**Visit note: drive controller for a turbomolecular pump**

The customer builds turbomolecular pumps and wants an electronic drive controller that mounts on the pump's side and runs its three-phase brushless motor. Users are vacuum technicians, who exchange a faulty unit on site. Volume is 10,000 a year.

**The pump, which is fixed**
- Flat seat with three M4 threads: the second is 120 mm along from the first, the third 55 mm above the first.
- A connector nose, 51 x 10.5 mm with its long side along the seat, stands 4 mm proud. Its centre is 43 mm along and 5 mm above the first thread. It has 18 blind-mating contacts, 2 x 9 at 4.2 mm, good for 9 A each.
- Motor: up to 48 V, 12 A a phase. A type resistor and a thermistor take two contacts each.

**The customer's cables, also fixed**
- Supply: 24 or 48 V DC ±5%, limited to 15 A, on a three-pole VG 95234 size 10SL bayonet.
- Two accessories, service and RS-485: M12, A-coded, five poles.
- Remote control: 26-pole D-sub, shell A, 4-40 screws.
- All must leave at the end with the single M4 screw. People tug on them: allow 50 N straight pull on any one.

**Targets**
- At least 300 W to the motor on either supply.
- At most 165 mm long over its connectors, 145 mm high and 60 mm out from the seat; at most 1.0 kg.
- IP54 on the pump, with idle ports closed. Ambient 5 to 40 °C; outside surface below 70 °C.
- Off the pump with its three screws and the outside plugs, nothing else.
- Running, warning and fault readable from the side facing away from the pump.
- No single control fault may keep driving the motor past its top speed.

We are an ordinary maker of industrial electronics: board assembly, machining, sheet metal and final assembly in house, with outside suppliers for castings, profiles, mouldings, pressings, rubber, finishing and catalogue parts.

**Design reasoning**

**What the pump and the cables settle**

The supply end carries 15 A. At 24 V less 5% that is 22.8 x 15 = 342 W. If about 10 W is lost inside, an estimate still to be tested, 332 W is left for the motor and for whatever the ports feed out.

A phase carries 12 A and a pump contact bears 9 A, so each phase takes two contacts and two wires at 6 A. Four more contacts serve the pump's type resistor and thermistor, which makes 10 of the 18.

Blowing air through the box would need filters to keep IP54. The heat is to leave through the case instead. A body of 130 x 52 x 129 mm has about 0.044 m² of surface without its pump side. At 10 W/m²K, 10 W warms it by 10 / (0.044 x 10) = 23 K.

**One board or two**

A single board is simplest. At the size limits it could be about 118 x 136 mm, or 16,000 mm². I want a power board of 100 x 101 mm and a control board of 100 x 120 mm, 22,100 mm² together, so they stand face to face, 25 mm apart, joined by a stacking header. The power board stops 3.2 mm above the body of the pump plug, which lies below it.

The control board is to carry the drive controller and a supervisor with its own overspeed trip. A third, small board sits behind the five signal connectors, takes their tails directly and joins them to the control board through one 34-way ribbon.

**A tube with two caps**

A cast tray with a large front lid needs only one sealed joint. But the connectors' flange seats would lie on the inner face of an end wall, where the opposite wall blocks a straight cutter. A deep cast tub, open at one end, avoids that. With 1.5° of draft over 108 mm, though, each side of a board groove moves by 2.8 mm, and the board is loose at one end.

An extruded tube has parallel grooves for nothing. It is 6063-T6, 51 x 128 mm outside and 108 long, with 3.5 mm walls. It weighs about 1,204 mm² x 108 mm x 2.7 g/cm³ = 0.35 kg. A folded 1.5 mm steel tube would weigh 0.45 kg, and its edge is too narrow for a seal.

The caps are die cast in A380, which 10,000 a year justifies. Each is 11 mm thick and held by four M3 screws that run 6.7 mm into channels in the profile. The caps also form the pump seat: they stand 0.5 mm proud of the tube, so the tube never touches the pump. Two M4 holes are in the far cap and one in the connector cap. Casting asks for 1.5° of draft outside, 3° in the pockets and 0.5 mm of stock on the pump seats and gasket faces.

**Getting the heat out of the bridge**

About half of the loss, 5 W, arises in the transistor bridge. Pressing the power board against the tube wall looks direct, but a soft pad would then be dragged along the tube as the board slides in.

Instead the far cap has a shelf that reaches 24 mm into the tube. The power board is screwed to it on the bench. Each phase has its own silicone pad, 20 x 14 x 2 mm with rounded corners, about 250 mm² in area, between two threaded fixings 23 mm apart. Milled lands stop the board when the pad is down to 1.5 mm, a 25% squeeze. At 3 W/mK a pad drops 1.7 W x 0.0015 / (3 x 0.00025) = 3.4 K.

The four grooves outside that cap add only about 2% to the case's surface. The whole case does the cooling.

**Keeping water out**

The long joints get closed-cell foam, 1.5 mm thick and squeezed to 1.0 mm, with metal stops. The cap screws are up to 121 mm apart, and solid rubber would bow the cap between them. The screw channels are open to the weather, so the foam passes inside them.

The pump plug uses the same foam. The pump's nose enters a 52 x 11.5 mm window and presses on that gasket. Small flanges with screws close by take 0.5 mm nitrile, and the M12 sockets take O-rings in counterbores 0.8 mm deep. Idle M12 sockets get a screwed nylon cap. The idle D-sub, which would miss IP54 if left open, gets an aluminium cover with two 4-40 screws into its posts. The posts end only 0.4 mm beyond the D-sub's face, which would squeeze 1.5 mm foam by 73%. A slot 0.6 mm deep in the cover leaves the foam 0.4 + 0.6 = 1.0 mm, a 33% squeeze. The screws lie outside this seal.

**Cables that get pulled**

Every cable connector is fitted from behind the 4 mm panel, so a pull presses its flange toward the panel. The weakest place is the D-sub, where a recess for the hexagon posts leaves 1.2 mm. Each post takes 25 N. Treated as a beam of 17 mm span and 4.6 mm net width, the metal sees (25 x 17 / 4) / (4.6 x 1.2² / 6) = 96 MPa, below the roughly 160 MPa at which A380 yields.

**What is bought, moulded or cut**

Connectors, headers, standoffs, screws, O-rings and wire are catalogue parts, so the openings follow their standard cut-outs. Pads and gaskets, apart from the inlet's bought one, are die cut and need one thickness each. The dust caps and the three clear light guides are injection moulded and need draft. The D-sub's cover is milled from 3 mm aluminium sheet.

**Closing a box full of wires**

1. Bond the light guides into the empty tube. Screw in the pump plug with its lead, then stick in the tie mount and both end gaskets.
2. Build pads, power board and control board onto the finned cap. Slide this stack in and fit four screws.
3. From the open end, latch the pump lead and tie it to the control board.
4. Mount the connectors and their board in the other cap, with the supply and earth leads soldered to the inlet.
5. Stand that cap beside the tube like an open door. Bolt on the earth ring, then latch the supply plug and the ribbon. Their free lengths of 80, 78 and 65 mm for supply, earth and ribbon allow this.
6. Close the cap and tighten all eight screws with both pump seats on a flat plate. The 3.4 mm holes let the caps settle. Add labels, dust caps and the D-sub's cover.

**Check against the brief**

- Pump seat, nose and cable connectors: met; from the first M4 hole the others lie 120 mm along and 55 mm up, the window 43 and 5 mm, and all six cables leave at the single-screw end.
- 12 A a phase: met at the pump's contacts, 6 A on each against 9 A; the power board's copper and transistors are to be tested.
- 300 W to the motor: the input limit leaves 332 W at the lowest supply voltage. To be tested, since the loss is an estimate and 12 A a phase, taken as an effective value, carries at most 1.73 x 22.8 / 1.41 x 12 = 335 W there; the motor then needs a power factor of about 0.9, to be asked of the buyer. The ports' draw, not yet added up, must stay below 32 W.
- Length 165 mm: met, 146.7 mm with dust caps on. Height 145 mm: met, 129 mm. Depth 60 mm: met, 52 mm.
- Mass 1.0 kg: about 0.85 kg; to be tested, since the boards are drawn without their components.
- Surface below 70 °C: about 63 °C at 40 °C ambient; to be tested.
- IP54: to be tested, both with the cover on the idle D-sub, where 1.5 mm of foam is squeezed to 1.0 mm, and with cables on the D-sub and the inlet.
- 50 N pull: the sum above leaves out the posts' preload and the notch at their holes, which must be worked out before the panel is released; to be tested with the posts tightened, together with the bought connectors' inserts and solder joints.
- Exchange with three screws and the outside plugs: met; the screws go in from the front and the pump plug mates blind.
- Three states readable from the front: three light windows are drawn; the lamps behind them must still be placed on the control board.
- No overspeed after a single fault: not shown, as no circuit is drawn. The supervisor needs its own speed signal and cut-off; every single fault is to be worked through, then to be tested.
- 10,000 a year: the processes suit it; the assembly time a unit, with its hand-laid wires, isn't worked out yet and must be.

Weak spots:
- The pump plug is sealed only while the unit sits on the pump.
- The seat is split over two caps, so its flatness depends on the last tightening.
- The supply lead lies ahead of the power board's protection and relies on the supply's 15 A limit.
- The RS-485 and service ports are not galvanically isolated.
- A dust cap stays on by thread friction alone and can be lost, which leaves an idle port open; it needs a strap.
- The D-sub cover's screws also hold by friction alone, since with thread lock they could turn the posts out.
- The wire loops must be watched as the cap closes; this stays open until a guard keeps them out of the joint.

design.py (build123d, millimetres) builds the pieces and their assembly, and ends with product, the parts list, where each made piece names the folder of its shop programs. Its other words: bodies: what moves as one, the first standing still; joins: how the copies of a body hold; joints: a tree, each at 0 in the pose drawn; stops: copies that meet at the end of a range; order: each copy with the way it comes from, and how far; show: about six seconds of the product at work; comes_out: pulls right out; part_of: the larger machine; yearly: how many are made in a year; spec: the ratings, loads, sizes and flows of such a product; harnesses: wires and cables with their ends, holds and runs, cut to length. Part 1 of 2:

FILE: design.py
"""Pump-mounted drive unit for a turbomolecular pump: 24 or 48 V in, three phases of 12 A out."""
from build123d import *


def around(centre, spots):
    return [(centre[0] + u, centre[1] + v) for u, v in spots]


def from_behind(spots):
    return [(-u, v) for u, v in spots]


def two_rows(rows, pitch, ways):
    return [(u, ((ways - 1) / 2 - k) * pitch) for k in range(ways) for u in rows]


# Body
LENGTH, WIDTH, HEIGHT = 130, 52, 129
MID = HEIGHT / 2
CAP_T, CAP_R = 11, 1.2
GASKET_T, GASKET_GAP = 0.5, 0.4  # rubber under the connectors' flanges, free and squeezed
FOAM_T, FOAM_GAP = 1.5, 1  # foam on the long joints, free and squeezed to hard stops
SQUEEZE, FOAM_SQUEEZE = (GASKET_T - GASKET_GAP) / 2, (FOAM_T - FOAM_GAP) / 2
END_X = LENGTH / 2
SEAL_X = END_X - CAP_T
M3, M3_CORE, M3_CLEAR, M3_SINK = 3, 2.5, 3.4, 6.8
M4, M4_CLEAR, M4_SINK = 4, 4.5, 9

# Housing
TUBE_L, TUBE_W, TUBE_H = 2 * SEAL_X, 51, 128
WALL, FLOOR, PROFILE_R = 3.5, 3.5, 0.4
LIP, REBATE, FOAM_W, FOAM_CLEAR = 1.2, 3, 2.2, 0.3  # gasket rebate in each end; the foam keeps clear of the screws
INNER_W, INNER_H = TUBE_W - 2 * WALL, TUBE_H - 2 * FLOOR
PORT_GRID = (44, 121)  # the four screw channels
PORT_SLIT, PORT_NECK, PORT_MOUTH = 1.5, 1.5, 4.2
PORT_BOSS, PORT_THREAD = 3.7, 9
GROOVE_FIRST, GROOVE_PITCH, GROOVES, GROOVE_W, GROOVE_DEEP = 7.7, 3.8, 3, 2.2, 0.7
SLOT_W, SLOT_RIB, SLOT_DEEP = 2.1, 1.8, 2.5  # board slots
LIGHTS = [(-24, 38.5 - 7 * k) for k in range(3)]  # run, warning, fault
LIGHT_D = 4
GUIDE_COLLAR, GUIDE_STEM, BOND_LINE = (6, 1.5), 4.5, 0.1
EARTH_X, FLOOR_Z = 47.5, MID - INNER_H / 2
EARTH_SEAL, EARTH_SEAL_DEEP = 6, 2.9  # O-ring seat under the earth screw's head
TAG_RING, TAG_HOLE, TAG_T, TAG_REACH, TAG_BARREL = 8, 4.3, 0.8, 12, (4, 5)  # crimp ring of the earth wire
SPRING_WASHER = (4.1, 7.6, 0.9)
PLUG_AT, PLUG_SCREWS, WINDOW = (-17, 15.5), 62, (52, 11.5, 1.8)
RATING_AT, RATING = (15.5, 51), (73, 63.5, 3)
APPROVAL_AT, APPROVAL = (-32, 71.5), (20, 20, 1.5)
LABEL_T = 0.1

# Caps; a place on a cap is (y, z) of the product
DRAFT, CORE_DRAFT, CAST_R, STOCK = 1.5, 3, 0.8, 0.5
RIM, PANEL, FIN_BASE, CORNER_BOSS, POCKET_R = 4, 4, 7, 8, 1.4
SEAT_STOCK = 0.3  # milled off the panel under each connector's flange
LAND_INSIDE = (41, 110)  # inner edge of the finned cap's milled gasket land
HEAD_D, HEAD_DEEP = 6, 1.7  # counterbores of the corner screws' button heads
CORNERS = [(s * PORT_GRID[0] / 2, MID + t * PORT_GRID[1] / 2) for s, t in ((-1, -1), (1, -1), (1, 1), (-1, 1))]
MOUNT_X, MOUNT_Z, MOUNT_BORE = 60, (10.5, 65.5), 8  # pump seat: three M4 socket screws
MOUNT_DEEP, MOUNT_WALL, MOUNT_BAR = 18, 1.6, 6.6
CORED = {-1: [(-1, 7.6), (MOUNT_DEEP - STOCK, 6.3), (MOUNT_DEEP - STOCK, 4.1), (32, 3)], 1: [(-1, 4.2), (13, 3)]}  # depth and diameter
FIN_FIRST, FIN_PITCH, FIN_GROOVES = 85.5, 10.5, 4
FIN_MOUTH, FIN_ROOT, FIN_DEEP, FIN_R = 8, 2.4, 4.5, 1.2
SHELF_Z, SHELF_H, SHELF_L, SHELF_T = 75, 79, 24, 5.6  # cooling shelf
SHELF_Y, SHELF_START, SHELF_DRAFT, SHELF_FLUTE = 16, 1, 1, 18
PHASE_PITCH, FIXING_X, PAD_X = 23, -40, -41  # each phase lies on a pad of its own between two screws
PAD_Z, FIXING_Z = ([SHELF_Z + (k - (count - 1) / 2) * PHASE_PITCH for k in range(count)] for count in (3, 4))
PAD, PAD_T, PAD_GAP = (20, 14, 6), 2, 1.5  # thermal pad, free and squeezed
PAD_SEAT = (16, 40, 7.5)  # runs out at the tip of the shelf
SEAT_X = END_X - PANEL
FLANGE_X = SEAT_X - GASKET_GAP
EAR_BOSS, EAR_FLOOR = 7, 0.8  # the connectors' blind tapped bosses
ORING_CORD, ORING_DEEP = 1, 0.8

# M12 x 1 sockets, IEC 61076-2-101, A-coded: accessory A, accessory B, service, RS-485
SOCKET_Y, SOCKET_Z, SOCKET_PITCH = 11, 113, 26.5
SOCKETS = [(-SOCKET_Y, SOCKET_Z)] + [(SOCKET_Y, SOCKET_Z - k * SOCKET_PITCH) for k in range(3)]
M12, SOCKET_D, SOCKET_CORE = 12, 13.5, 8.2
SOCKET_FLOOR, SOCKET_FACE, SOCKET_NOSE = 6.5, 12.5, 14.5
SOCKET_THREAD, SOCKET_FLATS, SOCKET_FLANGE, SOCKET_NUT = 15, 13.6, (19, 2.5), (17, 2)  # two flats key the socket
SOCKET_HOLE, SOCKET_HOLE_FLATS, SOCKET_HOLE_R, SOCKET_SEAL, SOCKET_SEAT = 15.2, 13.75, 3, 17.6, 19.4
SOCKET_SHOULDER, SOCKET_NECK, SOCKET_GROOVE = 5, 10, 10.7  # the insert's seat, and the groove of its face seal
SOCKET_PINS = [(-1.77, 1.77), (1.77, 1.77), (1.77, -1.77), (-1.77, -1.77), (0, 0)]  # pins 1 to 4, on a circle of 5, and pin 5 at its centre
CONTACT_D, CONTACT_BORE, SOCKET_TAIL, SOCKET_PIN_HOLE = 1.4, 1, 0.8, 1.2
TIGHT = 0.03  # interference of inserts and contacts
DUST_STUB, DUST_D, DUST_RING, DUST_GRIP = 8.5, 15.5, 2.2, 3.5
DUST_FLUTES, DUST_FLUTE_R, DUST_FLUTE_DEEP, DUST_EDGE = 10, 3, 0.7, 0.8
DUST_BORE, DUST_ROOF = 8.8, 2

# DC inlet, VG 95234 size 10SL: plus, minus, functional earth
INLET_AT, INLET_D, INLET_L, INLET_GRID = (7.5, 27), 18.2, 18, 18.3
INLET_RAMP = (2.4, 0.9, 7, 22)  # bayonet track: wide, deep, rise, lead
INLET_FLANGE, INLET_FLANGE_T, INLET_BORE, INLET_TAIL, INLET_CUP = (25.4, 25.4, 3.5), 3, 13, 10, 4
INLET_HOLE, INLET_SEAT = 18.4, (26, 26, 3.5)
INLET_KEY = (1.6, 1, 1)  # master key in the bore: wide, high, short of the mouth
INLET_PIN, INLET_PINS = 1.6, [(-2.3, 1.4), (2.3, 1.4), (0, -2.6)]
INLET_EARS = [(s * INLET_GRID / 2, t * INLET_GRID / 2) for s in (-1, 1) for t in (-s, s)]
INLET_SCREWS = around(INLET_AT, INLET_EARS)
SLEEVE_L, SLEEVE_WALL, SLEEVE_GLUE = 7, 0.3, 0.05  # shrunk over each solder cup and its wire
SLEEVE_ENDS = {pole: (FLANGE_X - INLET_TAIL - SLEEVE_L, *at) for pole, at in zip("ABC", around(INLET_AT, INLET_PINS))}

# Remote socket, D-sub shell A to IEC 60807-3, 26 poles, 4-40 UNC posts
DSUB_AT, DSUB_POSTS, DSUB_FLANGE, DSUB_FLANGE_T = (-10.5, 72), 33.3, (12.5, 39.1, 1), 0.8
DSUB_NOSE, DSUB_NOSE_H, DSUB_PLAY, DSUB_SHEET = (7.9, 25.6, 2.5), 6, 0.3, 0.4
DSUB_ROOM = 1.1  # the plug's shell passes through the panel round the nose
DSUB_TAIL, POST_HOLE = 0.6, 3
DSUB_RECESS, DSUB_RECESS_DEEP, DSUB_SEAT = (17, 43, 3), 2.8, (17.6, 43.6, 3)
DSUB_PINS = [(1.98 * (1 - row), 2.29 * (k - 3.75 - row % 2 / 2)) for row, count in enumerate((9, 9, 8)) for k in range(count)]
DSUB_EARS = [(0, s * DSUB_POSTS / 2) for s in (-1, 1)]
POSTS = around(DSUB_AT, DSUB_EARS)
UNC4, UNC4_PITCH, POST = 2.84, 0.635, (4.75, 4.8, 5.5, 4)  # post: across flats, long, stud, tapped
COVER, COVER_T, COVER_PAD, COVER_SLOT = (14, 42, 2), 3, (12, 27.4, 1), 27.8  # closes the idle socket; the slot ends short of the posts
COVER_X = END_X - DSUB_RECESS_DEEP + POST[1]  # the cover stops on the posts' ends
COVER_SLOT_DEEP = FOAM_GAP - (COVER_X - FLANGE_X - DSUB_NOSE_H)
COVER_SCREW = (6.35, 5.4, 1.5, 1.59)  # long, head, high, key

# Pump plug: blind-mate receptacle, 2 x 9 at 4.2
# The pump's socket has a nose of 51 x 10.5, 4 proud of the pump seat, which enters the window and seals on the gasket
PLUG_PITCH, PLUG_COLUMNS, TOWER, TOWER_H, PLUG_CONTACT = 4.2, 9, 3.6, 7.5, 2
PLUG_GUIDES, PLUG_GUIDE, PLUG_GUIDE_H = 43.5, (3, 5), 9
PLUG_COLLAR = 5  # its threaded inserts stand proud and seat on the wall
PLUG_FLANGE, PLUG_FLANGE_T, PLUG_BODY, PLUG_OPENING = (72, 15, 2), 4, (39, 9.6, 12), (47.5, 8.4, 0.5)
PLUG_PINS = [((k - PLUG_COLUMNS // 2) * PLUG_PITCH, s * PLUG_PITCH / 2) for k in range(PLUG_COLUMNS) for s in (-1, 1)]
PLUG_EARS = [(s * PLUG_SCREWS / 2, 0) for s in (-1, 1)]
PLUG_FIXINGS, PLUG_Y = around(PLUG_AT, PLUG_EARS), INNER_W / 2 - FOAM_GAP

# Boards; a place on the power or control board is (x, z) of the product
BOARD_T, BOARD_R, BOARD_HOLE, BOARD_GAP, BOARD_PLAY = 1.6, 1, 3.2, 25, 0.5
BOARD_X = (-52.5, 47.5)
CONTROL_Z = (MID - INNER_H / 2 + BOARD_PLAY, MID + INNER_H / 2 - BOARD_PLAY)
POWER_Z = (23.5, CONTROL_Z[1])
BOARD_Y = BOARD_GAP / 2 + BOARD_T  # outer face of either board
PORTS_Y, PORTS_Z, PORTS_BACK = (-19, 19), (48, 120), 8  # connector board, and how far behind the panel
PORTS_X = SEAT_X - PORTS_BACK
DSUB_BACK = FLANGE_X - PORTS_X
SHELF_STANDOFFS, SHELF_SCREWS = ([(FIXING_X, z) for z in rows] for rows in (FIXING_Z[::3], FIXING_Z[1:3]))
FREE_STANDOFFS = [(27, 29), (41, 118.5)]
STANDOFFS, STANDOFF = SHELF_STANDOFFS + FREE_STANDOFFS, (5.5, BOARD_GAP, 6, 6)  # across flats, long, stud, tapped
PITCH, WAYS, PIN, PIN_HOLE, PIN_TAIL, PIN_OUT, STRIP_H = 2.54, 10, 0.64, 1, 3, 6, 8.5  # stacking header
STACK_AT, STACK_PINS = (-21, 118.5), [(v, u) for u, v in two_rows((-PITCH / 2, PITCH / 2), PITCH, WAYS)]

# Ribbon cable: box headers with a centre key and two latch windows
RIBBON_AT, PORTS_RIBBON_AT = ((u, 96) for u in (28, 0))
RIBBON_PITCH, RIBBON_WAYS, RIBBON_PIN, RIBBON_PIN_H, RIBBON_HOLE = 2, 17, 0.5, 5.6, 0.9
RIBBON_PINS = two_rows((-RIBBON_PITCH / 2, RIBBON_PITCH / 2), RIBBON_PITCH, RIBBON_WAYS)
SHROUD, SHROUD_FLOOR, RIBBON_PLUG, MATING_PLAY = (6.4, 39, 6.4), 2, (4.2, 36, 7.5), 0.2
KEY_W, BARB, BARB_H, BARB_PITCH = 3.6, 0.5, 2.6, 14
RIBBON_CLAMP = 8  # the cable leaves its plug so far above the board
RIBBON_NETS = ("GND GND OUT_A1 OUT_B1 OUT_A2 OUT_B2 SVC_A SVC_B BUS_A BUS_B BUS24 GND NC_1 IN_VENT COM_1 IN_MOTOR NO_1 IN_START COM_2 IN_STANDBY "
               "NO_2 IN_HEAT NC_3 IN_GAS COM_3 IN_RESET NO_3 IN_PRIORITY REMOTE24 SET_P OUT_SPEED SET_N OUT_OK OUT_METER")

# Supply and pump leads latch into right-angle headers on the power board, which face the open end of the tube
HEADER_X, HEADER_ROWS, HEADER_HOLE, PEG_AHEAD, PEG_D = 14.1, 5.5, 1.8, 7.3, 3  # x of the row that holds pin 1
SUPPLY_Z, SUPPLY_NETS = 43, "DC_IN DC_RET"  # J1: Mega-Fit, 2 poles
SUPPLY_BODY, SUPPLY_MOUTH, SUPPLY_CATCH = (14.8, 8.4, 14), 15.9, (3.4, 1.4)
SUPPLY_PITCH, SUPPLY_PIN, SUPPLY_PIN_TIP, SUPPLY_CELL, SUPPLY_CELL_DEEP = 5.7, 1.1, 13, 5, 11.5
SUPPLY_POLES = [(SUPPLY_BODY[2] + s * SUPPLY_PITCH) / 2 for s in (-1, 1)]  # above the board
MOTOR_Z, MOTOR_WAYS, MOTOR_NETS = 66, 5, "OUT_U OUT_V PH_W GND GND OUT_U OUT_V PH_W ID_LINE NTC_LINE"  # J2: Mini-Fit Jr., 2 x 5
MOTOR_COLUMNS = [MOTOR_Z + (MOTOR_WAYS // 2 - k) * PLUG_PITCH for k in range(MOTOR_WAYS)]

# The pump lead is tied to the floor, clear of the boards as they slide in, and to the control board's edge below its plug
TIE_MOUNT, TIE_BASE, TIE_BRIDGE, TIE_TUNNEL = (12.7, 12.7, 1), 1.2, (7, 5, 3.4), (3, 1.3)
TIE_MOUNT_AT, TIE_HOLE_AT, TIE_HOLE = (8, -3.5, FLOOR_Z), (40, 50), 3
BUNDLE_D = 5.6

PARTING = Plane.XY.offset(-STOCK)
UP, DOWN = (Align.CENTER, Align.CENTER, Align.MIN), (Align.CENTER, Align.CENTER, Align.MAX)


def housing_profile():
    half_w, half_h = TUBE_W / 2, TUBE_H / 2
    port = (PORT_GRID[0] / 2, PORT_GRID[1] / 2)
    flank = [(PORT_SLIT / 2, 0), (PORT_SLIT / 2, PORT_NECK), (PORT_MOUTH / 2, half_h - port[1])]
    with BuildSketch() as profile:
        Rectangle(half_w, half_h, align=Align.MIN)
        Rectangle(INNER_W / 2, INNER_H / 2, align=Align.MIN, mode=Mode.SUBTRACT)
        with Locations((BOARD_Y - BOARD_T / 2, INNER_H / 2 - SLOT_DEEP / 2)), GridLocations(SLOT_W + SLOT_RIB, 0, 2, 1):
            Rectangle(SLOT_RIB, SLOT_DEEP)
        with Locations(port):
            Rectangle(PORT_BOSS, PORT_BOSS, align=Align.MAX)
            Polygon(*flank, *from_behind(flank)[::-1], align=None, mode=Mode.SUBTRACT)
        fillet([v for v in profile.vertices() if min(v.X, v.Y) > WALL], PROFILE_R)
        with Locations(port):
            Circle(M3_CORE / 2, mode=Mode.SUBTRACT)
        mirror(about=Plane.YZ)
        with Locations([(-half_w, MID - GROOVE_FIRST - k * GROOVE_PITCH) for k in range(GROOVES)]):
            RectangleRounded(2 * GROOVE_DEEP, GROOVE_W, PROFILE_R, mode=Mode.SUBTRACT)
        mirror(about=Plane.XZ)
    return profile.sketch


def seal_line(inset=LIP + REBATE / 2, radius=LIP + REBATE / 2):
    """The middle of the rebate or its gasket; it passes inside the screw channels, which are open to the weather."""
    with BuildSketch() as line, Locations((0, MID)):
        Rectangle(TUBE_W - 2 * inset, TUBE_H - 2 * inset)
        with GridLocations(*PORT_GRID, 2, 2):
            Circle(radius, mode=Mode.SUBTRACT)
    return line.sketch


def seal_band(line, width):
    with BuildSketch() as band:
        for grow, mode in ((width / 2, Mode.ADD), (-width / 2, Mode.SUBTRACT)):
            make_face(line.wire().offset_2d(grow).edges(), mode=mode)
    return band.sketch


def make_housing():
    half_w, half_h = TUBE_W / 2, TUBE_H / 2
    with BuildPart() as housing:
        with BuildSketch(Plane.YZ), Locations((0, MID)):
            add(housing_profile())
        extrude(amount=TUBE_L / 2, both=True)
        for start in (-TUBE_L / 2, TUBE_L / 2 - PORT_THREAD):
            with BuildSketch(Plane.YZ.offset(start)), Locations(CORNERS):
                Circle(M3 / 2)
            extrude(amount=PORT_THREAD, mode=Mode.SUBTRACT)
        with BuildSketch(Plane.YZ.offset(-SEAL_X), Plane.YZ.offset(SEAL_X - FOAM_GAP)):
            add(seal_band(seal_line(), REBATE))
        extrude(amount=FOAM_GAP, mode=Mode.SUBTRACT)
        with BuildSketch(Plane.XZ.offset(half_w)), Locations(LIGHTS):
            Circle(LIGHT_D / 2)
        extrude(amount=-WALL, mode=Mode.SUBTRACT)
        with BuildSketch(Plane.XZ.offset(-half_w)), Locations(PLUG_AT):
            RectangleRounded(*WINDOW)
        extrude(amount=WALL, mode=Mode.SUBTRACT)
        with Locations([Location((x, half_w, z), (-90, 0, 0)) for x, z in PLUG_FIXINGS]):
            CounterSinkHole(M3_CLEAR / 2, M3_SINK / 2, WALL, 90)
        with Locations(Location((EARTH_X, 0, MID - half_h), (180, 0, 0))):
            CounterSinkHole(M4_CLEAR / 2, M4_SINK / 2, FLOOR, 90)
            Hole(EARTH_SEAL / 2, EARTH_SEAL_DEEP)
    return housing.part


def cap_opening():
    with BuildSketch() as opening, Locations((0, MID)):
        Rectangle(WIDTH - 2 * RIM, HEIGHT - 2 * RIM)
        with GridLocations(WIDTH, HEIGHT, 2, 2):
            Rectangle(2 * CORNER_BOSS, 2 * CORNER_BOSS, mode=Mode.SUBTRACT)
    return opening.sketch


def d_shape(grow=0):
    """The D-sub's nose, with flanks at 10 degrees."""
    with BuildSketch() as nose:
        Trapezoid(DSUB_NOSE[1], DSUB_NOSE[0], 80, rotation=90)
        fillet(nose.vertices(), DSUB_NOSE[2])
        if grow:
            offset(amount=grow)
    return nose.sketch


def socket_hole(grow=0):
    with BuildSketch() as hole:
        Circle(SOCKET_HOLE / 2 + grow)
        Rectangle(SOCKET_HOLE_FLATS + 2 * grow, SOCKET_SEAT, mode=Mode.INTERSECT)
        fillet(hole.vertices(), SOCKET_HOLE_R + grow)
    return hole.sketch


def core_pins(side, mounts):
    """The tapered pins of the slide that cores the mounting holes from that side."""
    with BuildPart() as pin:
        with BuildSketch(Plane.XY.offset(MOUNT_X - SEAL_X)):
            steps = [(side * (WIDTH / 2 - depth), d / 2) for depth, d in CORED[side]]
            Polygon((side * WIDTH, 0), (side * WIDTH, steps[0][1]), *steps, (steps[-1][0], 0), align=None)
        revolve(axis=Axis((0, 0, MOUNT_X - SEAL_X), (1, 0, 0)))
    return [Pos(0, z) * pin.part for z in mounts]


def cap_casting(mounts=MOUNT_Z[:1], shelf=None):
    """A cored cap as cast: gasket face at z = 0, outer face up, pump side toward +x."""
    bore_end, wide, narrow = MOUNT_DEEP + STOCK - WIDTH / 2, MOUNT_BORE / 2 + MOUNT_WALL, MOUNT_BAR / 2
    bar = [(-WIDTH, wide), (bore_end, wide), (bore_end + wide - narrow, narrow), (WIDTH, narrow)]
    with BuildPart() as cap:
        with BuildSketch(PARTING), Locations((STOCK / 2, MID)):
            RectangleRounded(WIDTH + STOCK, HEIGHT, CAP_R)
        extrude(amount=CAP_T + STOCK, taper=DRAFT)
        fillet(cap.edges().group_by(Axis.Z)[-1], PROFILE_R)
        with BuildSketch(PARTING, mode=Mode.PRIVATE) as pockets:
            add(cap_opening())
            with Locations([(0, z) for z in mounts]):
                Polygon(*[(y, -z) for y, z in bar], *bar[::-1], align=None, mode=Mode.SUBTRACT)
            with Locations((bore_end + wide - narrow, 0)):
                Rectangle(WIDTH, mounts[0], align=(Align.MAX, Align.MIN), mode=Mode.SUBTRACT)
            if shelf:
                add(shelf, mode=Mode.SUBTRACT)
            fillet(pockets.vertices(), POCKET_R)
        for pocket in pockets.sketch.faces():
            floor = FIN_BASE if pocket.center().Y > FIN_FIRST else PANEL + SEAT_STOCK
            with BuildPart(mode=Mode.SUBTRACT) as core:
                extrude(pocket, CAP_T + STOCK - floor)
                draft(core.faces().sort_by(Axis.Z)[1:-1], PARTING, CORE_DRAFT)
                fillet(core.edges().group_by(Axis.Z)[-1], CAST_R)
        add(core_pins(-1, mounts) + core_pins(1, mounts), mode=Mode.SUBTRACT)
    return cap.part


def finned_casting():
    with BuildSketch() as section, Locations((SHELF_Y, SHELF_Z)):
        Rectangle(SHELF_T, SHELF_H)
        with Locations([(-SHELF_T / 2, z - SHELF_Z) for z in PAD_Z]):
            Trapezoid(SHELF_FLUTE, 2 * PAD_GAP, 30, rotation=-90, mode=Mode.SUBTRACT)
    with BuildPart() as shelf:
        with BuildSketch(PARTING) as root:
            add(section.sketch)
            fillet(root.vertices(), POCKET_R)
        extrude(amount=STOCK - SHELF_L)
        draft(shelf.faces().sort_by(Axis.Z)[1:-1], PARTING, -SHELF_DRAFT)
    with BuildPart() as cap:
        add([cap_casting(MOUNT_Z, section.sketch), shelf.part])
        with BuildSketch(Plane.YZ) as fins:
            with Locations((MID, CAP_T)):
                Rectangle(2 * HEIGHT, 2 * SHELF_L, align=(Align.CENTER, Align.MAX))
            with Locations([(FIN_FIRST + k * FIN_PITCH, CAP_T) for k in range(FIN_GROOVES)]):
                flank = [(FIN_ROOT / 2, -FIN_DEEP), (FIN_MOUTH / 2, 0)]
                Polygon(*flank, *from_behind(flank)[::-1], align=None, mode=Mode.SUBTRACT)
            fillet(fins.vertices(), FIN_R)
        extrude(amount=WIDTH, both=True, mode=Mode.INTERSECT)
        mirror(about=Plane.YZ, mode=Mode.REPLACE)
    return cap.part


def drilled_cap(casting, pump, mounts):
    """The pump seat, mounting holes and corner holes of either cap."""
    with BuildPart() as cap:
        add(casting)
        split(bisect_by=Plane((pump * WIDTH / 2, 0, 0), z_dir=(-pump, 0, 0)))
        with Locations([Location((-pump * WIDTH / 2, z, MOUNT_X - SEAL_X), (0, -pump * 90, 0)) for z in mounts]):
            CounterBoreHole(M4_CLEAR / 2, MOUNT_BORE / 2, MOUNT_DEEP)
        with Locations([(y, z, CAP_T) for y, z in CORNERS]):
            CounterBoreHole(M3_CLEAR / 2, HEAD_D / 2, HEAD_DEEP)
    return cap.part


def make_finned_cap():
    with BuildPart() as cap:
        add(drilled_cap(finned_casting(), -1, MOUNT_Z))
        with BuildSketch(), Locations((0, MID)):
            Rectangle(2 * WIDTH, 2 * HEIGHT)
            Rectangle(*LAND_INSIDE, mode=Mode.SUBTRACT)
        extrude(amount=-STOCK, mode=Mode.SUBTRACT)
        with Locations((-BOARD_Y, SHELF_Z, -SHELF_START)):  # lands that the board is screwed to
            Box(SHELF_T, SHELF_H, SHELF_L, align=(Align.MIN, Align.CENTER, Align.MAX), mode=Mode.SUBTRACT)
        with BuildSketch(Plane.YZ.offset(-BOARD_Y)), Locations([(z, -SHELF_START) for z in PAD_Z]):
            RectangleRounded(*PAD_SEAT, align=(Align.CENTER, Align.MAX))
        extrude(amount=-PAD_GAP, mode=Mode.SUBTRACT)
        with Locations([Location((-BOARD_Y, z, -SEAL_X - x), (0, 90, 0)) for x, z in SHELF_STANDOFFS + SHELF_SCREWS]):
            Hole(M3 / 2, SHELF_T)
    return cap.part


def make_connector_cap():
    seat = CAP_T - PANEL
    with BuildPart() as cap:
        add(drilled_cap(cap_casting(), 1, MOUNT_Z[:1]))
        split(bisect_by=Plane.XY)
        with BuildSketch():  # flange seats
            for at, outline in ((INLET_AT, INLET_SEAT), (DSUB_AT, DSUB_SEAT)):
                with Locations(at):
                    RectangleRounded(*outline)
            with Locations(SOCKETS):
                Circle(SOCKET_SEAT / 2)
        extrude(amount=seat, mode=Mode.SUBTRACT)
        with BuildSketch(Plane.XY.offset(seat)):
            for spots, d in ((INLET_AT, INLET_HOLE), (INLET_SCREWS, BOARD_HOLE), (POSTS, POST_HOLE)):
                with Locations(spots):
                    Circle(d / 2)
            with Locations(SOCKETS):
                add(socket_hole())
            with Locations(DSUB_AT):
                add(d_shape(DSUB_ROOM))
        extrude(amount=PANEL, mode=Mode.SUBTRACT)
        with BuildSketch(Plane.XY.offset(seat)), Locations(SOCKETS):  # O-ring seats
            Circle(SOCKET_SEAL / 2)
        extrude(amount=ORING_DEEP, mode=Mode.SUBTRACT)
        with BuildSketch(Plane.XY.offset(CAP_T)), Locations(DSUB_AT):
            RectangleRounded(*DSUB_RECESS)
        extrude(amount=-DSUB_RECESS_DEEP, mode=Mode.SUBTRACT)
    return cap.part


def make_cap_gasket():
    with BuildPart() as gasket:
        with BuildSketch():
            add(seal_band(seal_line(WALL - FOAM_W / 2, (M3 + FOAM_W) / 2 + FOAM_CLEAR), FOAM_W))
        extrude(amount=FOAM_T)
    return gasket.part


def make_plug_gasket():
    with BuildPart() as gasket:
        with BuildSketch():
            RectangleRounded(*PLUG_FLANGE)
            RectangleRounded(*PLUG_OPENING, mode=Mode.SUBTRACT)
            with Locations(PLUG_EARS):
                Circle(PLUG_COLLAR / 2, mode=Mode.SUBTRACT)
        extrude(amount=FOAM_T)
    return gasket.part


def make_remote_gasket():
    with BuildPart() as gasket:
        with BuildSketch():
            RectangleRounded(*DSUB_RECESS)
            add(d_shape(DSUB_PLAY), mode=Mode.SUBTRACT)
            with Locations(DSUB_EARS):
                Circle(BOARD_HOLE / 2, mode=Mode.SUBTRACT)
        extrude(amount=GASKET_T)
    return gasket.part


def cut_sheet(outline, thickness):
    with BuildPart() as sheet:
        with BuildSketch():
            RectangleRounded(*outline)
        extrude(amount=thickness)
    return sheet.part


def make_thermal_pad():
    return cut_sheet(PAD, PAD_T)


def make_rating_label():
    return cut_sheet(RATING, LABEL_T)


def make_approval_label():
    return cut_sheet(APPROVAL, LABEL_T)


def make_cover_gasket():
    return cut_sheet(COVER_PAD, FOAM_T)


def make_remote_cover():
    with BuildPart() as cover:
        add(cut_sheet(COVER, COVER_T))
        with Locations(DSUB_EARS):
            Hole(BOARD_HOLE / 2)
        Box(2 * COVER[0], COVER_SLOT, 2 * COVER_SLOT_DEEP, mode=Mode.SUBTRACT)  # seat of the foam
    return cover.part


def make_light_guide():
    with BuildPart() as guide:
        for d, length in ((LIGHT_D - 2 * BOND_LINE, WALL), (GUIDE_COLLAR[0], -GUIDE_COLLAR[1]), (LIGHT_D, -GUIDE_STEM)):
            with Locations(Rot(0 if length > 0 else 180, 0, 0)):
                Cone(d / 2, d / 2 - abs(length) / 50, abs(length), align=UP)
    return guide.part


def make_dust_cap():
    with BuildPart() as cap:
        Cylinder(M12 / 2, DUST_STUB, align=UP)
        chamfer(cap.edges().group_by(Axis.Z)[0], 0.3)
        with BuildSketch(Plane.XY.offset(DUST_STUB)):
            Circle(DUST_D / 2)
        extrude(amount=DUST_RING + DUST_GRIP, taper=DRAFT)
        fillet(cap.edges().group_by(Axis.Z)[-1], DUST_EDGE)
        with Locations((0, 0, DUST_STUB + DUST_RING)), PolarLocations(DUST_D / 2 + DUST_FLUTE_R - DUST_FLUTE_DEEP, DUST_FLUTES):
            Cone(DUST_FLUTE_R, DUST_FLUTE_R + 0.1, DUST_GRIP, align=UP, mode=Mode.SUBTRACT)
        with BuildSketch():
            Circle(DUST_BORE / 2)
        extrude(amount=DUST_STUB + DUST_RING + DUST_GRIP - DUST_ROOF, taper=1, mode=Mode.SUBTRACT)
        fillet(cap.edges(Select.LAST).sort_by(Axis.Z)[-1], DUST_EDGE)
    return cap.part


def bare_board(across, up, *drillings):
    with BuildPart() as board:
        with BuildSketch():
            with Locations((across[0], up[0])):
                RectangleRounded(across[1] - across[0], up[1] - up[0], BOARD_R, align=Align.MIN)
            for spots, d in drillings:
                with Locations(spots):
                    Circle(d / 2, mode=Mode.SUBTRACT)
        extrude(amount=BOARD_T)
    return board.part


def header_tails(*columns):
    return [(x, z) for x in (HEADER_X, HEADER_X - HEADER_ROWS) for z in columns]


def make_power_board():
    tails = header_tails(SUPPLY_Z, *MOTOR_COLUMNS)
    pegs = [(HEADER_X + PEG_AHEAD, z) for z in (SUPPLY_Z, MOTOR_COLUMNS[0], MOTOR_COLUMNS[-1])]
    return bare_board(BOARD_X, POWER_Z, (STANDOFFS + SHELF_SCREWS, BOARD_HOLE), (around(STACK_AT, STACK_PINS), PIN_HOLE), (pegs, PEG_D), (tails, HEADER_HOLE))


def make_control_board():
    return bare_board(BOARD_X, CONTROL_Z, (STANDOFFS, BOARD_HOLE), (around(STACK_AT, STACK_PINS), PIN_HOLE),
                      (around(RIBBON_AT, RIBBON_PINS), RIBBON_HOLE), ([TIE_HOLE_AT], TIE_HOLE))


def make_connector_board():
    return bare_board(PORTS_Y, PORTS_Z, (around(PORTS_RIBBON_AT, RIBBON_PINS), RIBBON_HOLE), (from_behind(around(DSUB_AT, DSUB_PINS)), PIN_HOLE),
                      *[(from_behind(around(at, SOCKET_PINS)), SOCKET_PIN_HOLE) for at in SOCKETS])


def sleeves(spots, top, back, tail):
    """Female contacts with tails for the connector board."""
    with BuildPart() as contacts:
        for d, length, mode in ((tail, top + back + PIN_TAIL, Mode.ADD), (CONTACT_D + TIGHT, top, Mode.ADD), (CONTACT_BORE, top - 1, Mode.SUBTRACT)):
            with Locations([(u, v, top) for u, v in spots]):
                Cylinder(d / 2, length, align=DOWN, mode=mode)
    return contacts.part


def make_socket_shell():
    with BuildPart() as shell:
        with Locations((0, 0, SOCKET_FACE)):
            Cylinder(SOCKET_D / 2, SOCKET_FACE + PORTS_BACK - 1, align=DOWN)
        chamfer(shell.edges().group_by(Axis.Z)[-1], 0.2)
        with BuildSketch():
            Circle(SOCKET_THREAD / 2)
            Rectangle(SOCKET_FLATS, SOCKET_SEAT, mode=Mode.INTERSECT)
        extrude(amount=PANEL + SOCKET_NUT[1] + 1)
        Cylinder(SOCKET_FLANGE[0] / 2, SOCKET_FLANGE[1], align=DOWN)
        with Locations((0, 0, SOCKET_FACE)):
            CounterBoreHole(SOCKET_NECK / 2, M12 / 2, SOCKET_FACE + SOCKET_SHOULDER)
    return shell.part


def make_socket_insert():
    with BuildPart() as insert:
        with Locations((0, 0, SOCKET_FLOOR)):
            Cylinder((M12 + TIGHT) / 2, SOCKET_FLOOR + SOCKET_SHOULDER, align=DOWN)
            Cylinder(SOCKET_GROOVE / 2, ORING_DEEP, align=DOWN, mode=Mode.SUBTRACT)
        Cylinder(SOCKET_NECK / 2, PORTS_BACK, align=DOWN)
        Cylinder(SOCKET_CORE / 2, SOCKET_NOSE, align=UP)
        with Locations((0, SOCKET_CORE / 2, SOCKET_FLOOR)):  # coding keyway
            Cylinder(CONTACT_D / 2, SOCKET_NOSE, align=UP, mode=Mode.SUBTRACT)
        with Locations(SOCKET_PINS):
            Hole(CONTACT_D / 2)
    return insert.part


def make_nut(thread, across, thick):
    with BuildPart() as nut:
        with BuildSketch():
            RegularPolygon(across / 2, 6, major_radius=False, rotation=30)
            Circle(0.56 * across, mode=Mode.INTERSECT)
            Circle(thread / 2, mode=Mode.SUBTRACT)
        extrude(amount=thick)
    return nut.part


def make_o_ring(bore):
    with BuildPart() as ring:
        Torus((bore + ORING_CORD) / 2, ORING_CORD / 2)
    return ring.part


def make_inlet_shell():
    wide, deep, rise, lead = INLET_RAMP
    with BuildPart() as track:
        with BuildLine():
            Helix(lead, rise + wide, INLET_D / 2, (0, 0, INLET_L - rise))
        with BuildSketch(Plane.XZ), Locations((INLET_D / 2, INLET_L - rise)):
            Rectangle(2 * deep, wide)
        sweep(is_frenet=True)
        with Locations(Location((INLET_D / 2, 0, INLET_L - rise + 0.3), (0, 90, 0))):  # the plug's stud drops in here
            Cylinder(0.7 * wide, 2.4 * deep)
    with BuildPart() as shell:
        add(cut_sheet(INLET_FLANGE, -INLET_FLANGE_T))
        Cylinder(INLET_D / 2, INLET_L, align=UP)
        chamfer(shell.edges().group_by(Axis.Z)[-1], 0.4)
        Cylinder(INLET_BORE / 2 + 1, INLET_TAIL, align=DOWN)
        with PolarLocations(0, 3, 20):
            add(track.part, mode=Mode.SUBTRACT)
        Hole(INLET_BORE / 2)
        with BuildSketch(Plane.XY.offset(PANEL)), Locations((0, INLET_BORE / 2)):
            Rectangle(INLET_KEY[0], 2 * INLET_KEY[1])
        extrude(amount=INLET_L - PANEL - INLET_KEY[2])
        with Locations(INLET_EARS):
            Cylinder(M3, EAR_BOSS, align=DOWN)
            Hole(M3 / 2, EAR_BOSS - EAR_FLOOR)
    return shell.part


def make_inlet_gasket():
    with BuildPart() as gasket:
        add(cut_sheet(INLET_FLANGE, GASKET_T))
        Hole(INLET_HOLE / 2)
        with Locations(INLET_EARS):
            Hole(BOARD_HOLE / 2)
    return gasket.part


def make_inlet_insert():
    with BuildPart() as insert:
        with Locations((0, 0, -INLET_TAIL)):
            Cylinder((INLET_BORE + TIGHT) / 2, INLET_TAIL + PANEL, align=UP)
        with Locations(INLET_PINS):
            Hole((INLET_PIN - TIGHT) / 2)
    return insert.part


def make_inlet_contacts():
    with BuildPart() as pins, Locations([(u, v, -INLET_TAIL - INLET_CUP) for u, v in INLET_PINS]):
        Cylinder(INLET_PIN / 2, INLET_TAIL + INLET_L, align=UP)
        Cylinder(INLET_PIN, INLET_CUP, align=UP)
    return pins.part


def make_cup_sleeve():
    with BuildPart() as sleeve:
        Cylinder(INLET_PIN + SLEEVE_GLUE + SLEEVE_WALL, SLEEVE_L, align=UP)
        Hole(INLET_PIN + SLEEVE_GLUE)
    return sleeve.part


def make_remote_shell():
    with BuildPart() as shell:
        add(cut_sheet(DSUB_FLANGE, -DSUB_FLANGE_T))
        extrude(d_shape(), DSUB_NOSE_H)
        extrude(d_shape(-DSUB_SHEET), DSUB_NOSE_H, both=True, mode=Mode.SUBTRACT)
        with Locations(DSUB_EARS):
            Cylinder(POST[0] / 2, POST[2], align=DOWN)
            Hole(UNC4 / 2, POST[2] - EAR_FLOOR)
    return shell.part


def make_remote_insert():
    with BuildPart() as insert:
        with BuildSketch(Plane.XY.offset(-DSUB_BACK)):
            add(d_shape(TIGHT / 2 - DSUB_SHEET))
            with Locations(DSUB_PINS):
                Circle(CONTACT_D / 2, mode=Mode.SUBTRACT)
        extrude(amount=DSUB_BACK + DSUB_NOSE_H)
    return insert.part


def make_standoff(thread, across, length, stud, tapped):
    with BuildPart() as standoff:
        add(make_nut(thread, across, length))
        with Locations((0, 0, -stud)):
            Cylinder(thread / 2, stud + length - tapped, align=UP)
    return standoff.part


def make_plug_body():
    with BuildPart() as plug:
        add(cut_sheet(PLUG_FLANGE, -PLUG_FLANGE_T))
        Box(*PLUG_BODY, align=DOWN)
        with Locations(PLUG_PINS):
            Box(TOWER, TOWER, TOWER_H, align=UP)
        chamfer(plug.edges().group_by(Axis.Z)[-1], 0.4)
        with GridLocations(PLUG_GUIDES, 0, 2, 1):
            Box(*PLUG_GUIDE, PLUG_GUIDE_H, align=UP)
        chamfer(plug.edges().group_by(Axis.Z)[-1], 0.8)
        with Locations(PLUG_PINS):
            Box(PLUG_CONTACT, PLUG_CONTACT, 2 * PLUG_BODY[2], mode=Mode.SUBTRACT)
        with Locations(PLUG_EARS):
            Cylinder(M3, EAR_BOSS, align=DOWN)
            Cylinder(PLUG_COLLAR / 2, FOAM_GAP, align=UP)
            Hole(M3 / 2, EAR_BOSS - EAR_FLOOR)
    return plug.part


def make_plug_contacts():
    with BuildPart() as contacts:
        with BuildSketch(Plane.XY.offset(-PLUG_BODY[2])), Locations(PLUG_PINS):
            Rectangle(PLUG_CONTACT, PLUG_CONTACT)
            Rectangle(PLUG_CONTACT - 0.8, PLUG_CONTACT - 0.8, mode=Mode.SUBTRACT)
        extrude(amount=PLUG_BODY[2] + TOWER_H - 1.5)
    return contacts.part


def make_header_bar(size, spots=STACK_PINS, pin=PIN):
    with BuildPart() as bar:
        Box(*size, align=UP)
        with Locations(spots):
            Box(pin - TIGHT, pin - TIGHT, size[2], align=UP, mode=Mode.SUBTRACT)
    return bar.part


def make_header_pins(high, spots=STACK_PINS, pin=PIN):
    with BuildPart() as pins, Locations([(u, v, -PIN_TAIL) for u, v in spots]):
        Box(pin, pin, PIN_TAIL + high, align=UP)
    return pins.part


def make_ribbon_header():
    with BuildPart() as header:
        add(make_header_bar(SHROUD, RIBBON_PINS, RIBBON_PIN))
        with Locations((0, 0, SHROUD_FLOOR)):
            Box(*(size + MATING_PLAY for size in RIBBON_PLUG), align=UP, mode=Mode.SUBTRACT)
        with Locations((-SHROUD[0] / 2, 0, SHROUD_FLOOR)):
            Box(SHROUD[0], KEY_W + MATING_PLAY, SHROUD[2], align=UP, mode=Mode.SUBTRACT)
            with GridLocations(0, BARB_PITCH, 1, 2):
                Box(SHROUD[0], KEY_W + MATING_PLAY, BARB_H + MATING_PLAY / 2, align=UP, mode=Mode.SUBTRACT)
    return header.part


def make_ribbon_plug():
    side = -RIBBON_PLUG[0] / 2
    with BuildPart() as plug:
        add(make_header_bar(RIBBON_PLUG, RIBBON_PINS, RIBBON_PIN))
        with Locations((side, 0)):
            Box(SHROUD[0] / 2 + side, KEY_W, SHROUD[2] - SHROUD_FLOOR, align=(Align.MAX, Align.CENTER, Align.MIN))
        with BuildSketch(Plane.XZ.offset(BARB_PITCH / 2), Plane.XZ.offset(-BARB_PITCH / 2)):
            Polygon((side, 0), (side, BARB_H), (side - BARB, BARB_H), align=None)
        extrude(amount=KEY_W / 2, both=True)
    return plug.part


def make_supply_pins():
    with BuildPart() as pins:
        for row, high in enumerate(SUPPLY_POLES):
            back, top = -row * HEADER_ROWS - SUPPLY_PIN / 2, high + SUPPLY_PIN / 2
            with Locations((back, 0, top)):
                for long, tall in ((SUPPLY_PIN_TIP - back, SUPPLY_PIN), (SUPPLY_PIN, top + PIN_TAIL)):
                    Box(long, SUPPLY_PIN, tall, align=(Align.MIN, Align.CENTER, Align.MAX))
    return pins.part


def make_supply_header():
    long, high = SUPPLY_CATCH
    with BuildPart() as header:
        with Locations((SUPPLY_MOUTH, 0)):
            Box(*SUPPLY_BODY, align=(Align.MAX, Align.CENTER, Align.MIN))
        with BuildSketch(Plane.YZ.offset(SUPPLY_MOUTH)), Locations([(0, z) for z in SUPPLY_POLES]):
            Rectangle(SUPPLY_CELL, SUPPLY_CELL)
        extrude(amount=-SUPPLY_CELL_DEEP, mode=Mode.SUBTRACT)
        add(make_supply_pins(), mode=Mode.SUBTRACT)
        with BuildSketch(Plane.XZ), Locations((SUPPLY_MOUTH - high, SUPPLY_BODY[2])):  # the plug's latch rides up this ramp
            Polygon((0, 0), (-long, high), (-long, 0), align=None)
        extrude(amount=KEY_W / 2, both=True)
        with Locations((PEG_AHEAD, 0)):
            Cylinder((PEG_D - MATING_PLAY) / 2, PIN_TAIL, align=DOWN)
    return header.part


def make_tie_mount():
    with BuildPart() as mount:
        add(cut_sheet(TIE_MOUNT, TIE_BASE))
        Box(*TIE_BRIDGE, align=UP)
        fillet(mount.edges().group_by(Axis.Z)[-1], PROFILE_R)
        with BuildSketch(Plane.XZ), Locations((0, TIE_BASE)):
            Rectangle(*TIE_TUNNEL, align=(Align.CENTER, Align.MIN))
        extrude(amount=TIE_BRIDGE[1], both=True, mode=Mode.SUBTRACT)
    return mount.part


def make_screw(thread, length, head, high, key, form="cap"):
    with BuildPart() as screw:
        Cylinder(thread / 2, length, align=DOWN)
        chamfer(screw.edges().group_by(Axis.Z)[0], thread / 10)
        if form == "sunk":
            Cone(thread / 2, head / 2, high, align=DOWN)
        else:
            Cylinder(head / 2, high, align=UP)
            fillet(screw.edges().group_by(Axis.Z)[-1], 0.95 * high if form == "button" else thread / 12)
        with BuildSketch(Plane.XY.offset(0 if form == "sunk" else high)):
            RegularPolygon(key / 2, 6, major_radius=False)
        extrude(amount=-0.6 * high, mode=Mode.SUBTRACT)
    return screw.part


def make_spring_washer():
    bore, outside, thick = SPRING_WASHER
    with BuildPart() as washer:
        Cylinder(outside / 2, thick, align=UP)
        Hole(bore / 2)
        Box(outside, thick / 2, thick, align=(Align.MIN, Align.CENTER, Align.MIN), mode=Mode.SUBTRACT)
    return washer.part


def make_earth_tag():
    d, long = TAG_BARREL
    with BuildPart() as tag:
        with BuildSketch():
            Circle(TAG_RING / 2)
            Rectangle(TAG_REACH, d, align=(Align.MIN, Align.CENTER))
            Circle(TAG_HOLE / 2, mode=Mode.SUBTRACT)
        extrude(amount=TAG_T)
        with BuildSketch(Plane.YZ.offset(TAG_REACH)), Locations((0, d / 2)):
            RectangleRounded(d, d, 0.4 * d)
            Circle(d / 2 - TAG_T - TIGHT, mode=Mode.SUBTRACT)
        extrude(amount=-long)
    return tag.part


def rightward(x, at=(0, 0)):
    return Plane((x, *at), (0, 1, 0), (1, 0, 0)).location


def leftward(x, at=(0, 0)):
    return Plane((x, *at), (0, -1, 0), (-1, 0, 0)).location


def forward(y, at=(0, 0)):
    return Plane((at[0], y, at[1]), (1, 0, 0), (0, -1, 0)).location


def rearward(y, at=(0, 0)):
    return Plane((at[0], y, at[1]), (-1, 0, 0), (0, 1, 0)).location

if __name__ == "__main__":
    gasket, guide, dust_cap = make_cap_gasket(), make_light_guide(), make_dust_cap()
    shell, insert, contacts = make_socket_shell(), make_socket_insert(), sleeves(SOCKET_PINS, SOCKET_NOSE - 0.5, PORTS_BACK, SOCKET_TAIL)
    socket_nut, socket_ring, socket_seal = make_nut(SOCKET_THREAD, *SOCKET_NUT), make_o_ring(SOCKET_THREAD), make_o_ring(SOCKET_CORE)
    cap_screw, inlet_screw = (make_screw(M3, length, 5.7, 1.65, 2, "button") for length in (16, 10))
    board_screw, plug_screw = make_screw(M3, 6, 5.5, 3, 2.5), make_screw(M3, 8, 6.72, 1.86, 2, "sunk")
    nut, standoff, pad = make_nut(M3, 5.5, 2.4), make_standoff(M3, *STANDOFF), make_thermal_pad()
    bar, pins, ribbon_plug = make_ribbon_header(), make_header_pins(RIBBON_PIN_H, RIBBON_PINS, RIBBON_PIN), make_ribbon_plug()
    stack_bar, strip = (make_header_bar((WAYS * PITCH, 2 * PITCH, high)) for high in (BOARD_GAP - STRIP_H - BOARD_PLAY, STRIP_H))
    post, cup_sleeve, cover_screw = make_standoff(UNC4, *POST), make_cup_sleeve(), make_screw(UNC4, *COVER_SCREW, "button")
    ribbon_ends = [rearward(-BOARD_GAP / 2, RIBBON_AT), leftward(PORTS_X - BOARD_T, PORTS_RIBBON_AT)]
    assembly = Compound(children=[
        Location() * make_housing(),  # Housing-1
        leftward(-SEAL_X) * make_finned_cap(),  # Finned cap-1
        rightward(SEAL_X) * make_connector_cap(),  # Connector cap-1
        *[place * gasket for place in (leftward(FOAM_GAP - SEAL_X), rightward(SEAL_X - FOAM_GAP))],  # Cap gasket
        *[place * cap_screw for at in CORNERS for place in (leftward(HEAD_DEEP - END_X, at), rightward(END_X - HEAD_DEEP, at))],  # Cap screw
        *[forward(-INNER_W / 2, at) * guide for at in LIGHTS],  # Light guide
        forward(-TUBE_W / 2, RATING_AT) * make_rating_label(),  # Rating label-1
        forward(-TUBE_W / 2, APPROVAL_AT) * make_approval_label(),  # Approval label-1
        Location((EARTH_X, 0, FLOOR_Z - FLOOR), (180, 0, 0)) * make_screw(M4, 10, 8.96, 2.48, 2.5, "sunk"),  # Earth screw-1
        Location((EARTH_X, 0, FLOOR_Z - FLOOR + EARTH_SEAL_DEEP - ORING_CORD / 2)) * make_o_ring(M4),  # Earth O-ring-1
        Location((EARTH_X, 0, FLOOR_Z), (0, 0, 180)) * make_earth_tag(),  # Earth tag-1
        Location((EARTH_X, 0, FLOOR_Z + TAG_T)) * make_spring_washer(),  # Spring washer-1
        Location((EARTH_X, 0, FLOOR_Z + TAG_T + SPRING_WASHER[2])) * make_nut(M4, 7, 3.2),  # Earth nut-1
        *[forward(BOARD_Y + (PAD_T + PAD_GAP) / 2, (PAD_X, z)) * pad for z in PAD_Z],  # Thermal pad
        forward(BOARD_Y) * make_power_board(),  # Power board-1
        forward(-BOARD_GAP / 2) * make_control_board(),  # Control board-1
        leftward(PORTS_X) * make_connector_board(),  # Connector board-1
        *[forward(BOARD_GAP / 2, at) * standoff for at in STANDOFFS],  # Standoff
        *[rearward(BOARD_Y, at) * nut for at in FREE_STANDOFFS],  # Standoff nut
        *[forward(BOARD_GAP / 2, at) * board_screw for at in SHELF_SCREWS],  # Board screw
        *[forward(-BOARD_Y, at) * board_screw for at in STANDOFFS],  # Board screw
        forward(BOARD_GAP / 2, STACK_AT) * stack_bar,  # Stacking header bar-1
        forward(BOARD_GAP / 2, STACK_AT) * make_header_pins(BOARD_GAP - STRIP_H + PIN_OUT),  # Stacking header pins-1
        rearward(-BOARD_GAP / 2, STACK_AT) * strip,  # Stacking socket strip-1
        rearward(-BOARD_GAP / 2, STACK_AT) * make_header_pins(STRIP_H - PIN_OUT),  # Stacking socket contacts-1
        *[place * bar for place in ribbon_ends],  # Ribbon header bar
        *[place * pins for place in ribbon_ends],  # Ribbon header pins
        *[place * Pos(0, 0, SHROUD_FLOOR) * ribbon_plug for place in ribbon_ends],  # Ribbon plug
        forward(BOARD_GAP / 2, (HEADER_X, SUPPLY_Z)) * make_supply_header(),  # Supply header body-1
        forward(BOARD_GAP / 2, (HEADER_X, SUPPLY_Z)) * make_supply_pins(),  # Supply header pins-1
        Location(TIE_MOUNT_AT) * make_tie_mount(),  # Tie mount-1
        *[rightward(SEAT_X, at) * shell for at in SOCKETS],  # Socket shell
        *[rightward(SEAT_X, at) * insert for at in SOCKETS],  # Socket insert
        *[rightward(SEAT_X, at) * contacts for at in SOCKETS],  # Socket contacts
        *[rightward(END_X, at) * socket_nut for at in SOCKETS],  # Socket nut
        *[rightward(SEAT_X + ORING_DEEP / 2, at) * socket_ring for at in SOCKETS],  # Socket O-ring
        *[rightward(SEAT_X + SOCKET_FLOOR - ORING_DEEP / 2, at) * socket_seal for at in SOCKETS],  # Socket face O-ring
        *[rightward(SEAT_X + SOCKET_FLOOR, at) * dust_cap for at in SOCKETS],  # Dust cap
        rightward(FLANGE_X, INLET_AT) * make_inlet_shell(),  # Inlet shell-1
        rightward(FLANGE_X, INLET_AT) * make_inlet_insert(),  # Inlet insert-1
        rightward(FLANGE_X, INLET_AT) * make_inlet_contacts(),  # Inlet contacts-1
        *[rightward(x, at) * cup_sleeve for x, *at in SLEEVE_ENDS.values()],  # Cup sleeve
        rightward(FLANGE_X - SQUEEZE, INLET_AT) * make_inlet_gasket(),  # Inlet gasket-1
        *[rightward(END_X, at) * inlet_screw for at in INLET_SCREWS],  # Inlet screw
        rightward(FLANGE_X, DSUB_AT) * make_remote_shell(),  # Remote shell-1
        rightward(FLANGE_X, DSUB_AT) * make_remote_insert(),  # Remote insert-1
        rightward(FLANGE_X, DSUB_AT) * sleeves(DSUB_PINS, DSUB_NOSE_H - 0.5, DSUB_BACK, DSUB_TAIL),  # Remote contacts-1
        rightward(FLANGE_X - SQUEEZE, DSUB_AT) * make_remote_gasket(),  # Remote gasket-1
        *[rightward(END_X - DSUB_RECESS_DEEP, at) * post for at in POSTS],  # Remote post
        rightward(COVER_X, DSUB_AT) * make_remote_cover(),  # Remote cover-1
        rightward(FLANGE_X + DSUB_NOSE_H - FOAM_SQUEEZE, DSUB_AT) * make_cover_gasket(),  # Cover gasket-1
        *[rightward(COVER_X + COVER_T, at) * cover_screw for at in POSTS],  # Cover screw
        rearward(PLUG_Y, PLUG_AT) * make_plug_body(),  # Pump plug body-1
        rearward(PLUG_Y, PLUG_AT) * make_plug_contacts(),  # Pump plug contacts-1
        rearward(PLUG_Y - FOAM_SQUEEZE, PLUG_AT) * make_plug_gasket(),  # Plug gasket-1
        *[rearward(TUBE_W / 2, at) * plug_screw for at in PLUG_FIXINGS],  # Plug screw
    ])

STAINLESS = {"material": "stainless steel 304", "finish": "stainless steel"}
RIGHT, LEFT, REAR, FRONT, ABOVE, BELOW = (1, 0, 0), (-1, 0, 0), (0, 1, 0), (0, -1, 0), (0, 0, 1), (0, 0, -1)


def wired(on, by, out, pins, **more):
    """A harness end on some of a connector's contacts."""
    return {"on": on, "by": by, "at": [sum(axis) / len(pins) for axis in zip(*pins.values())], "out": out, "pins": pins, **more}


def pump_lead():
    """Two wires share each phase's 12 A. The wires of the pump's type resistor and thermistor are twisted and run apart up to the last tie"""
    phases = {2: (1, "brown"), 4: (6, "brown"), 6: (2, "blue"), 8: (7, "blue"), 10: (3, "orange"), 12: (8, "orange")}  # pump contact: header pin
    sensors = {15: (9, "white"), 16: (4, "grey"), 17: (10, "violet"), 18: (5, "grey")}
    ends, wires = {"drive": {"board": "Power board-1", "ref": "J2", "after": "Cap screw-7"}}, []
    for end, group, size, amps in (("phases", phases, "AWG18", 6), ("sensors", sensors, "AWG24", 0.001)):
        pins = {str(k): (x, PLUG_Y - PLUG_BODY[2], z) for k, (x, z) in enumerate(around(PLUG_AT, PLUG_PINS), 1) if k in group}
        ends[end] = wired("Pump plug contacts-1", "crimp", FRONT, pins, drawn="Pump plug body-1", amps=9)
        wires += [[MOTOR_NETS.split()[pin - 1], f"{end}.{k}", f"drive.{pin}", f"{size} PTFE {colour}", amps] for k, (pin, colour) in group.items()]
    on_mount = Vector(TIE_MOUNT_AT) + (0, 0, TIE_BRIDGE[2] + BUNDLE_D / 2)
    on_board = ((TIE_HOLE_AT[0] + TIE_HOLE / 2 + BOARD_X[1]) / 2, (BUNDLE_D - BOARD_GAP) / 2, TIE_HOLE_AT[1])
    return {"name": "Pump lead", "after": "Pump plug contacts-1", "ends": ends, "wires": wires,
            "holds": {"floor tie": {"tie": "Tie mount-1", "at": on_mount, "along": RIGHT, "after": "Tie mount-1"},
                      "board tie": {"tie": "Control board-1", "at": on_board, "along": ABOVE, "after": "Cap screw-7"}},
            "runs": [["phases", 40, "floor tie"],
                     {"via": ["floor tie", 62, (25, -8, 12), (36, -10, 26), "board tie"], "cover": "twisted"},
                     {"via": ["sensors", 70, (4, 2, 18), (24, 0, 22), (34, -4, 33), "board tie"], "cover": "twisted"},
                     {"via": ["board tie", 33, (44.5, -9, 64), (46.5, 6.5, 66), "drive"], "dressed": True}]}


def supply_lead():
    """One wire in each solder cup, under a shrink sleeve; the slack curls up beside the inlet as the cap closes"""
    (plus, minus), mouth = SUPPLY_NETS.split(), (HEADER_X + SUPPLY_MOUTH, (BOARD_GAP - SUPPLY_BODY[2]) / 2, SUPPLY_Z)
    return {"name": "Supply lead", "after": "Inlet contacts-1",
            "ends": {"inlet": wired("Inlet contacts-1", "solder", LEFT, {pole: SLEEVE_ENDS[pole] for pole in "AB"}, drawn="Cup sleeve-1", amps=22, mm2=1.5),
                     "drive": {"on": "Supply header body-1", "by": "Mega-Fit 2", "at": mouth, "out": RIGHT, "row": ABOVE, "after": "Earth nut-1"}},
            "runs": [{"via": ["inlet", 80, (33.5, 7.5, 28.5), (35, -4, 17), (54, -8, 16), (54, -12, 43), (54, 5.5, 43), "drive"], "dressed": True}],
            "wires": [[plus, "inlet.A", "drive.1", "AWG16 silicone red", 15], [minus, "inlet.B", "drive.2", "AWG16 silicone black", 15]]}


def earth_lead():
    """Functional earth, from the inlet's third pole to the floor screw; its slack lies under the power board"""
    barrel = (EARTH_X - TAG_REACH, 0, FLOOR_Z + TAG_BARREL[0] / 2)
    return {"name": "Earth lead", "after": "Inlet contacts-1",
            "ends": {"inlet": wired("Inlet contacts-1", "solder", LEFT, {"C": SLEEVE_ENDS["C"]}, drawn="Cup sleeve-3", amps=22, mm2=1.5),
                     "floor": {"on": "Earth screw-1", "drawn": "Earth tag-1", "by": "ring M4", "at": barrel, "out": LEFT, "after": "Earth tag-1"}},
            "runs": [{"via": ["inlet", 78, (39, 7.5, 24), (29, 12, 20), (5, 12, 21), (5, 2, 7.5), (28, 0, 6), "floor"], "dressed": True}],
            "wires": [["EARTH", "inlet.C", "floor.1", "AWG16 silicone green-yellow"]]}
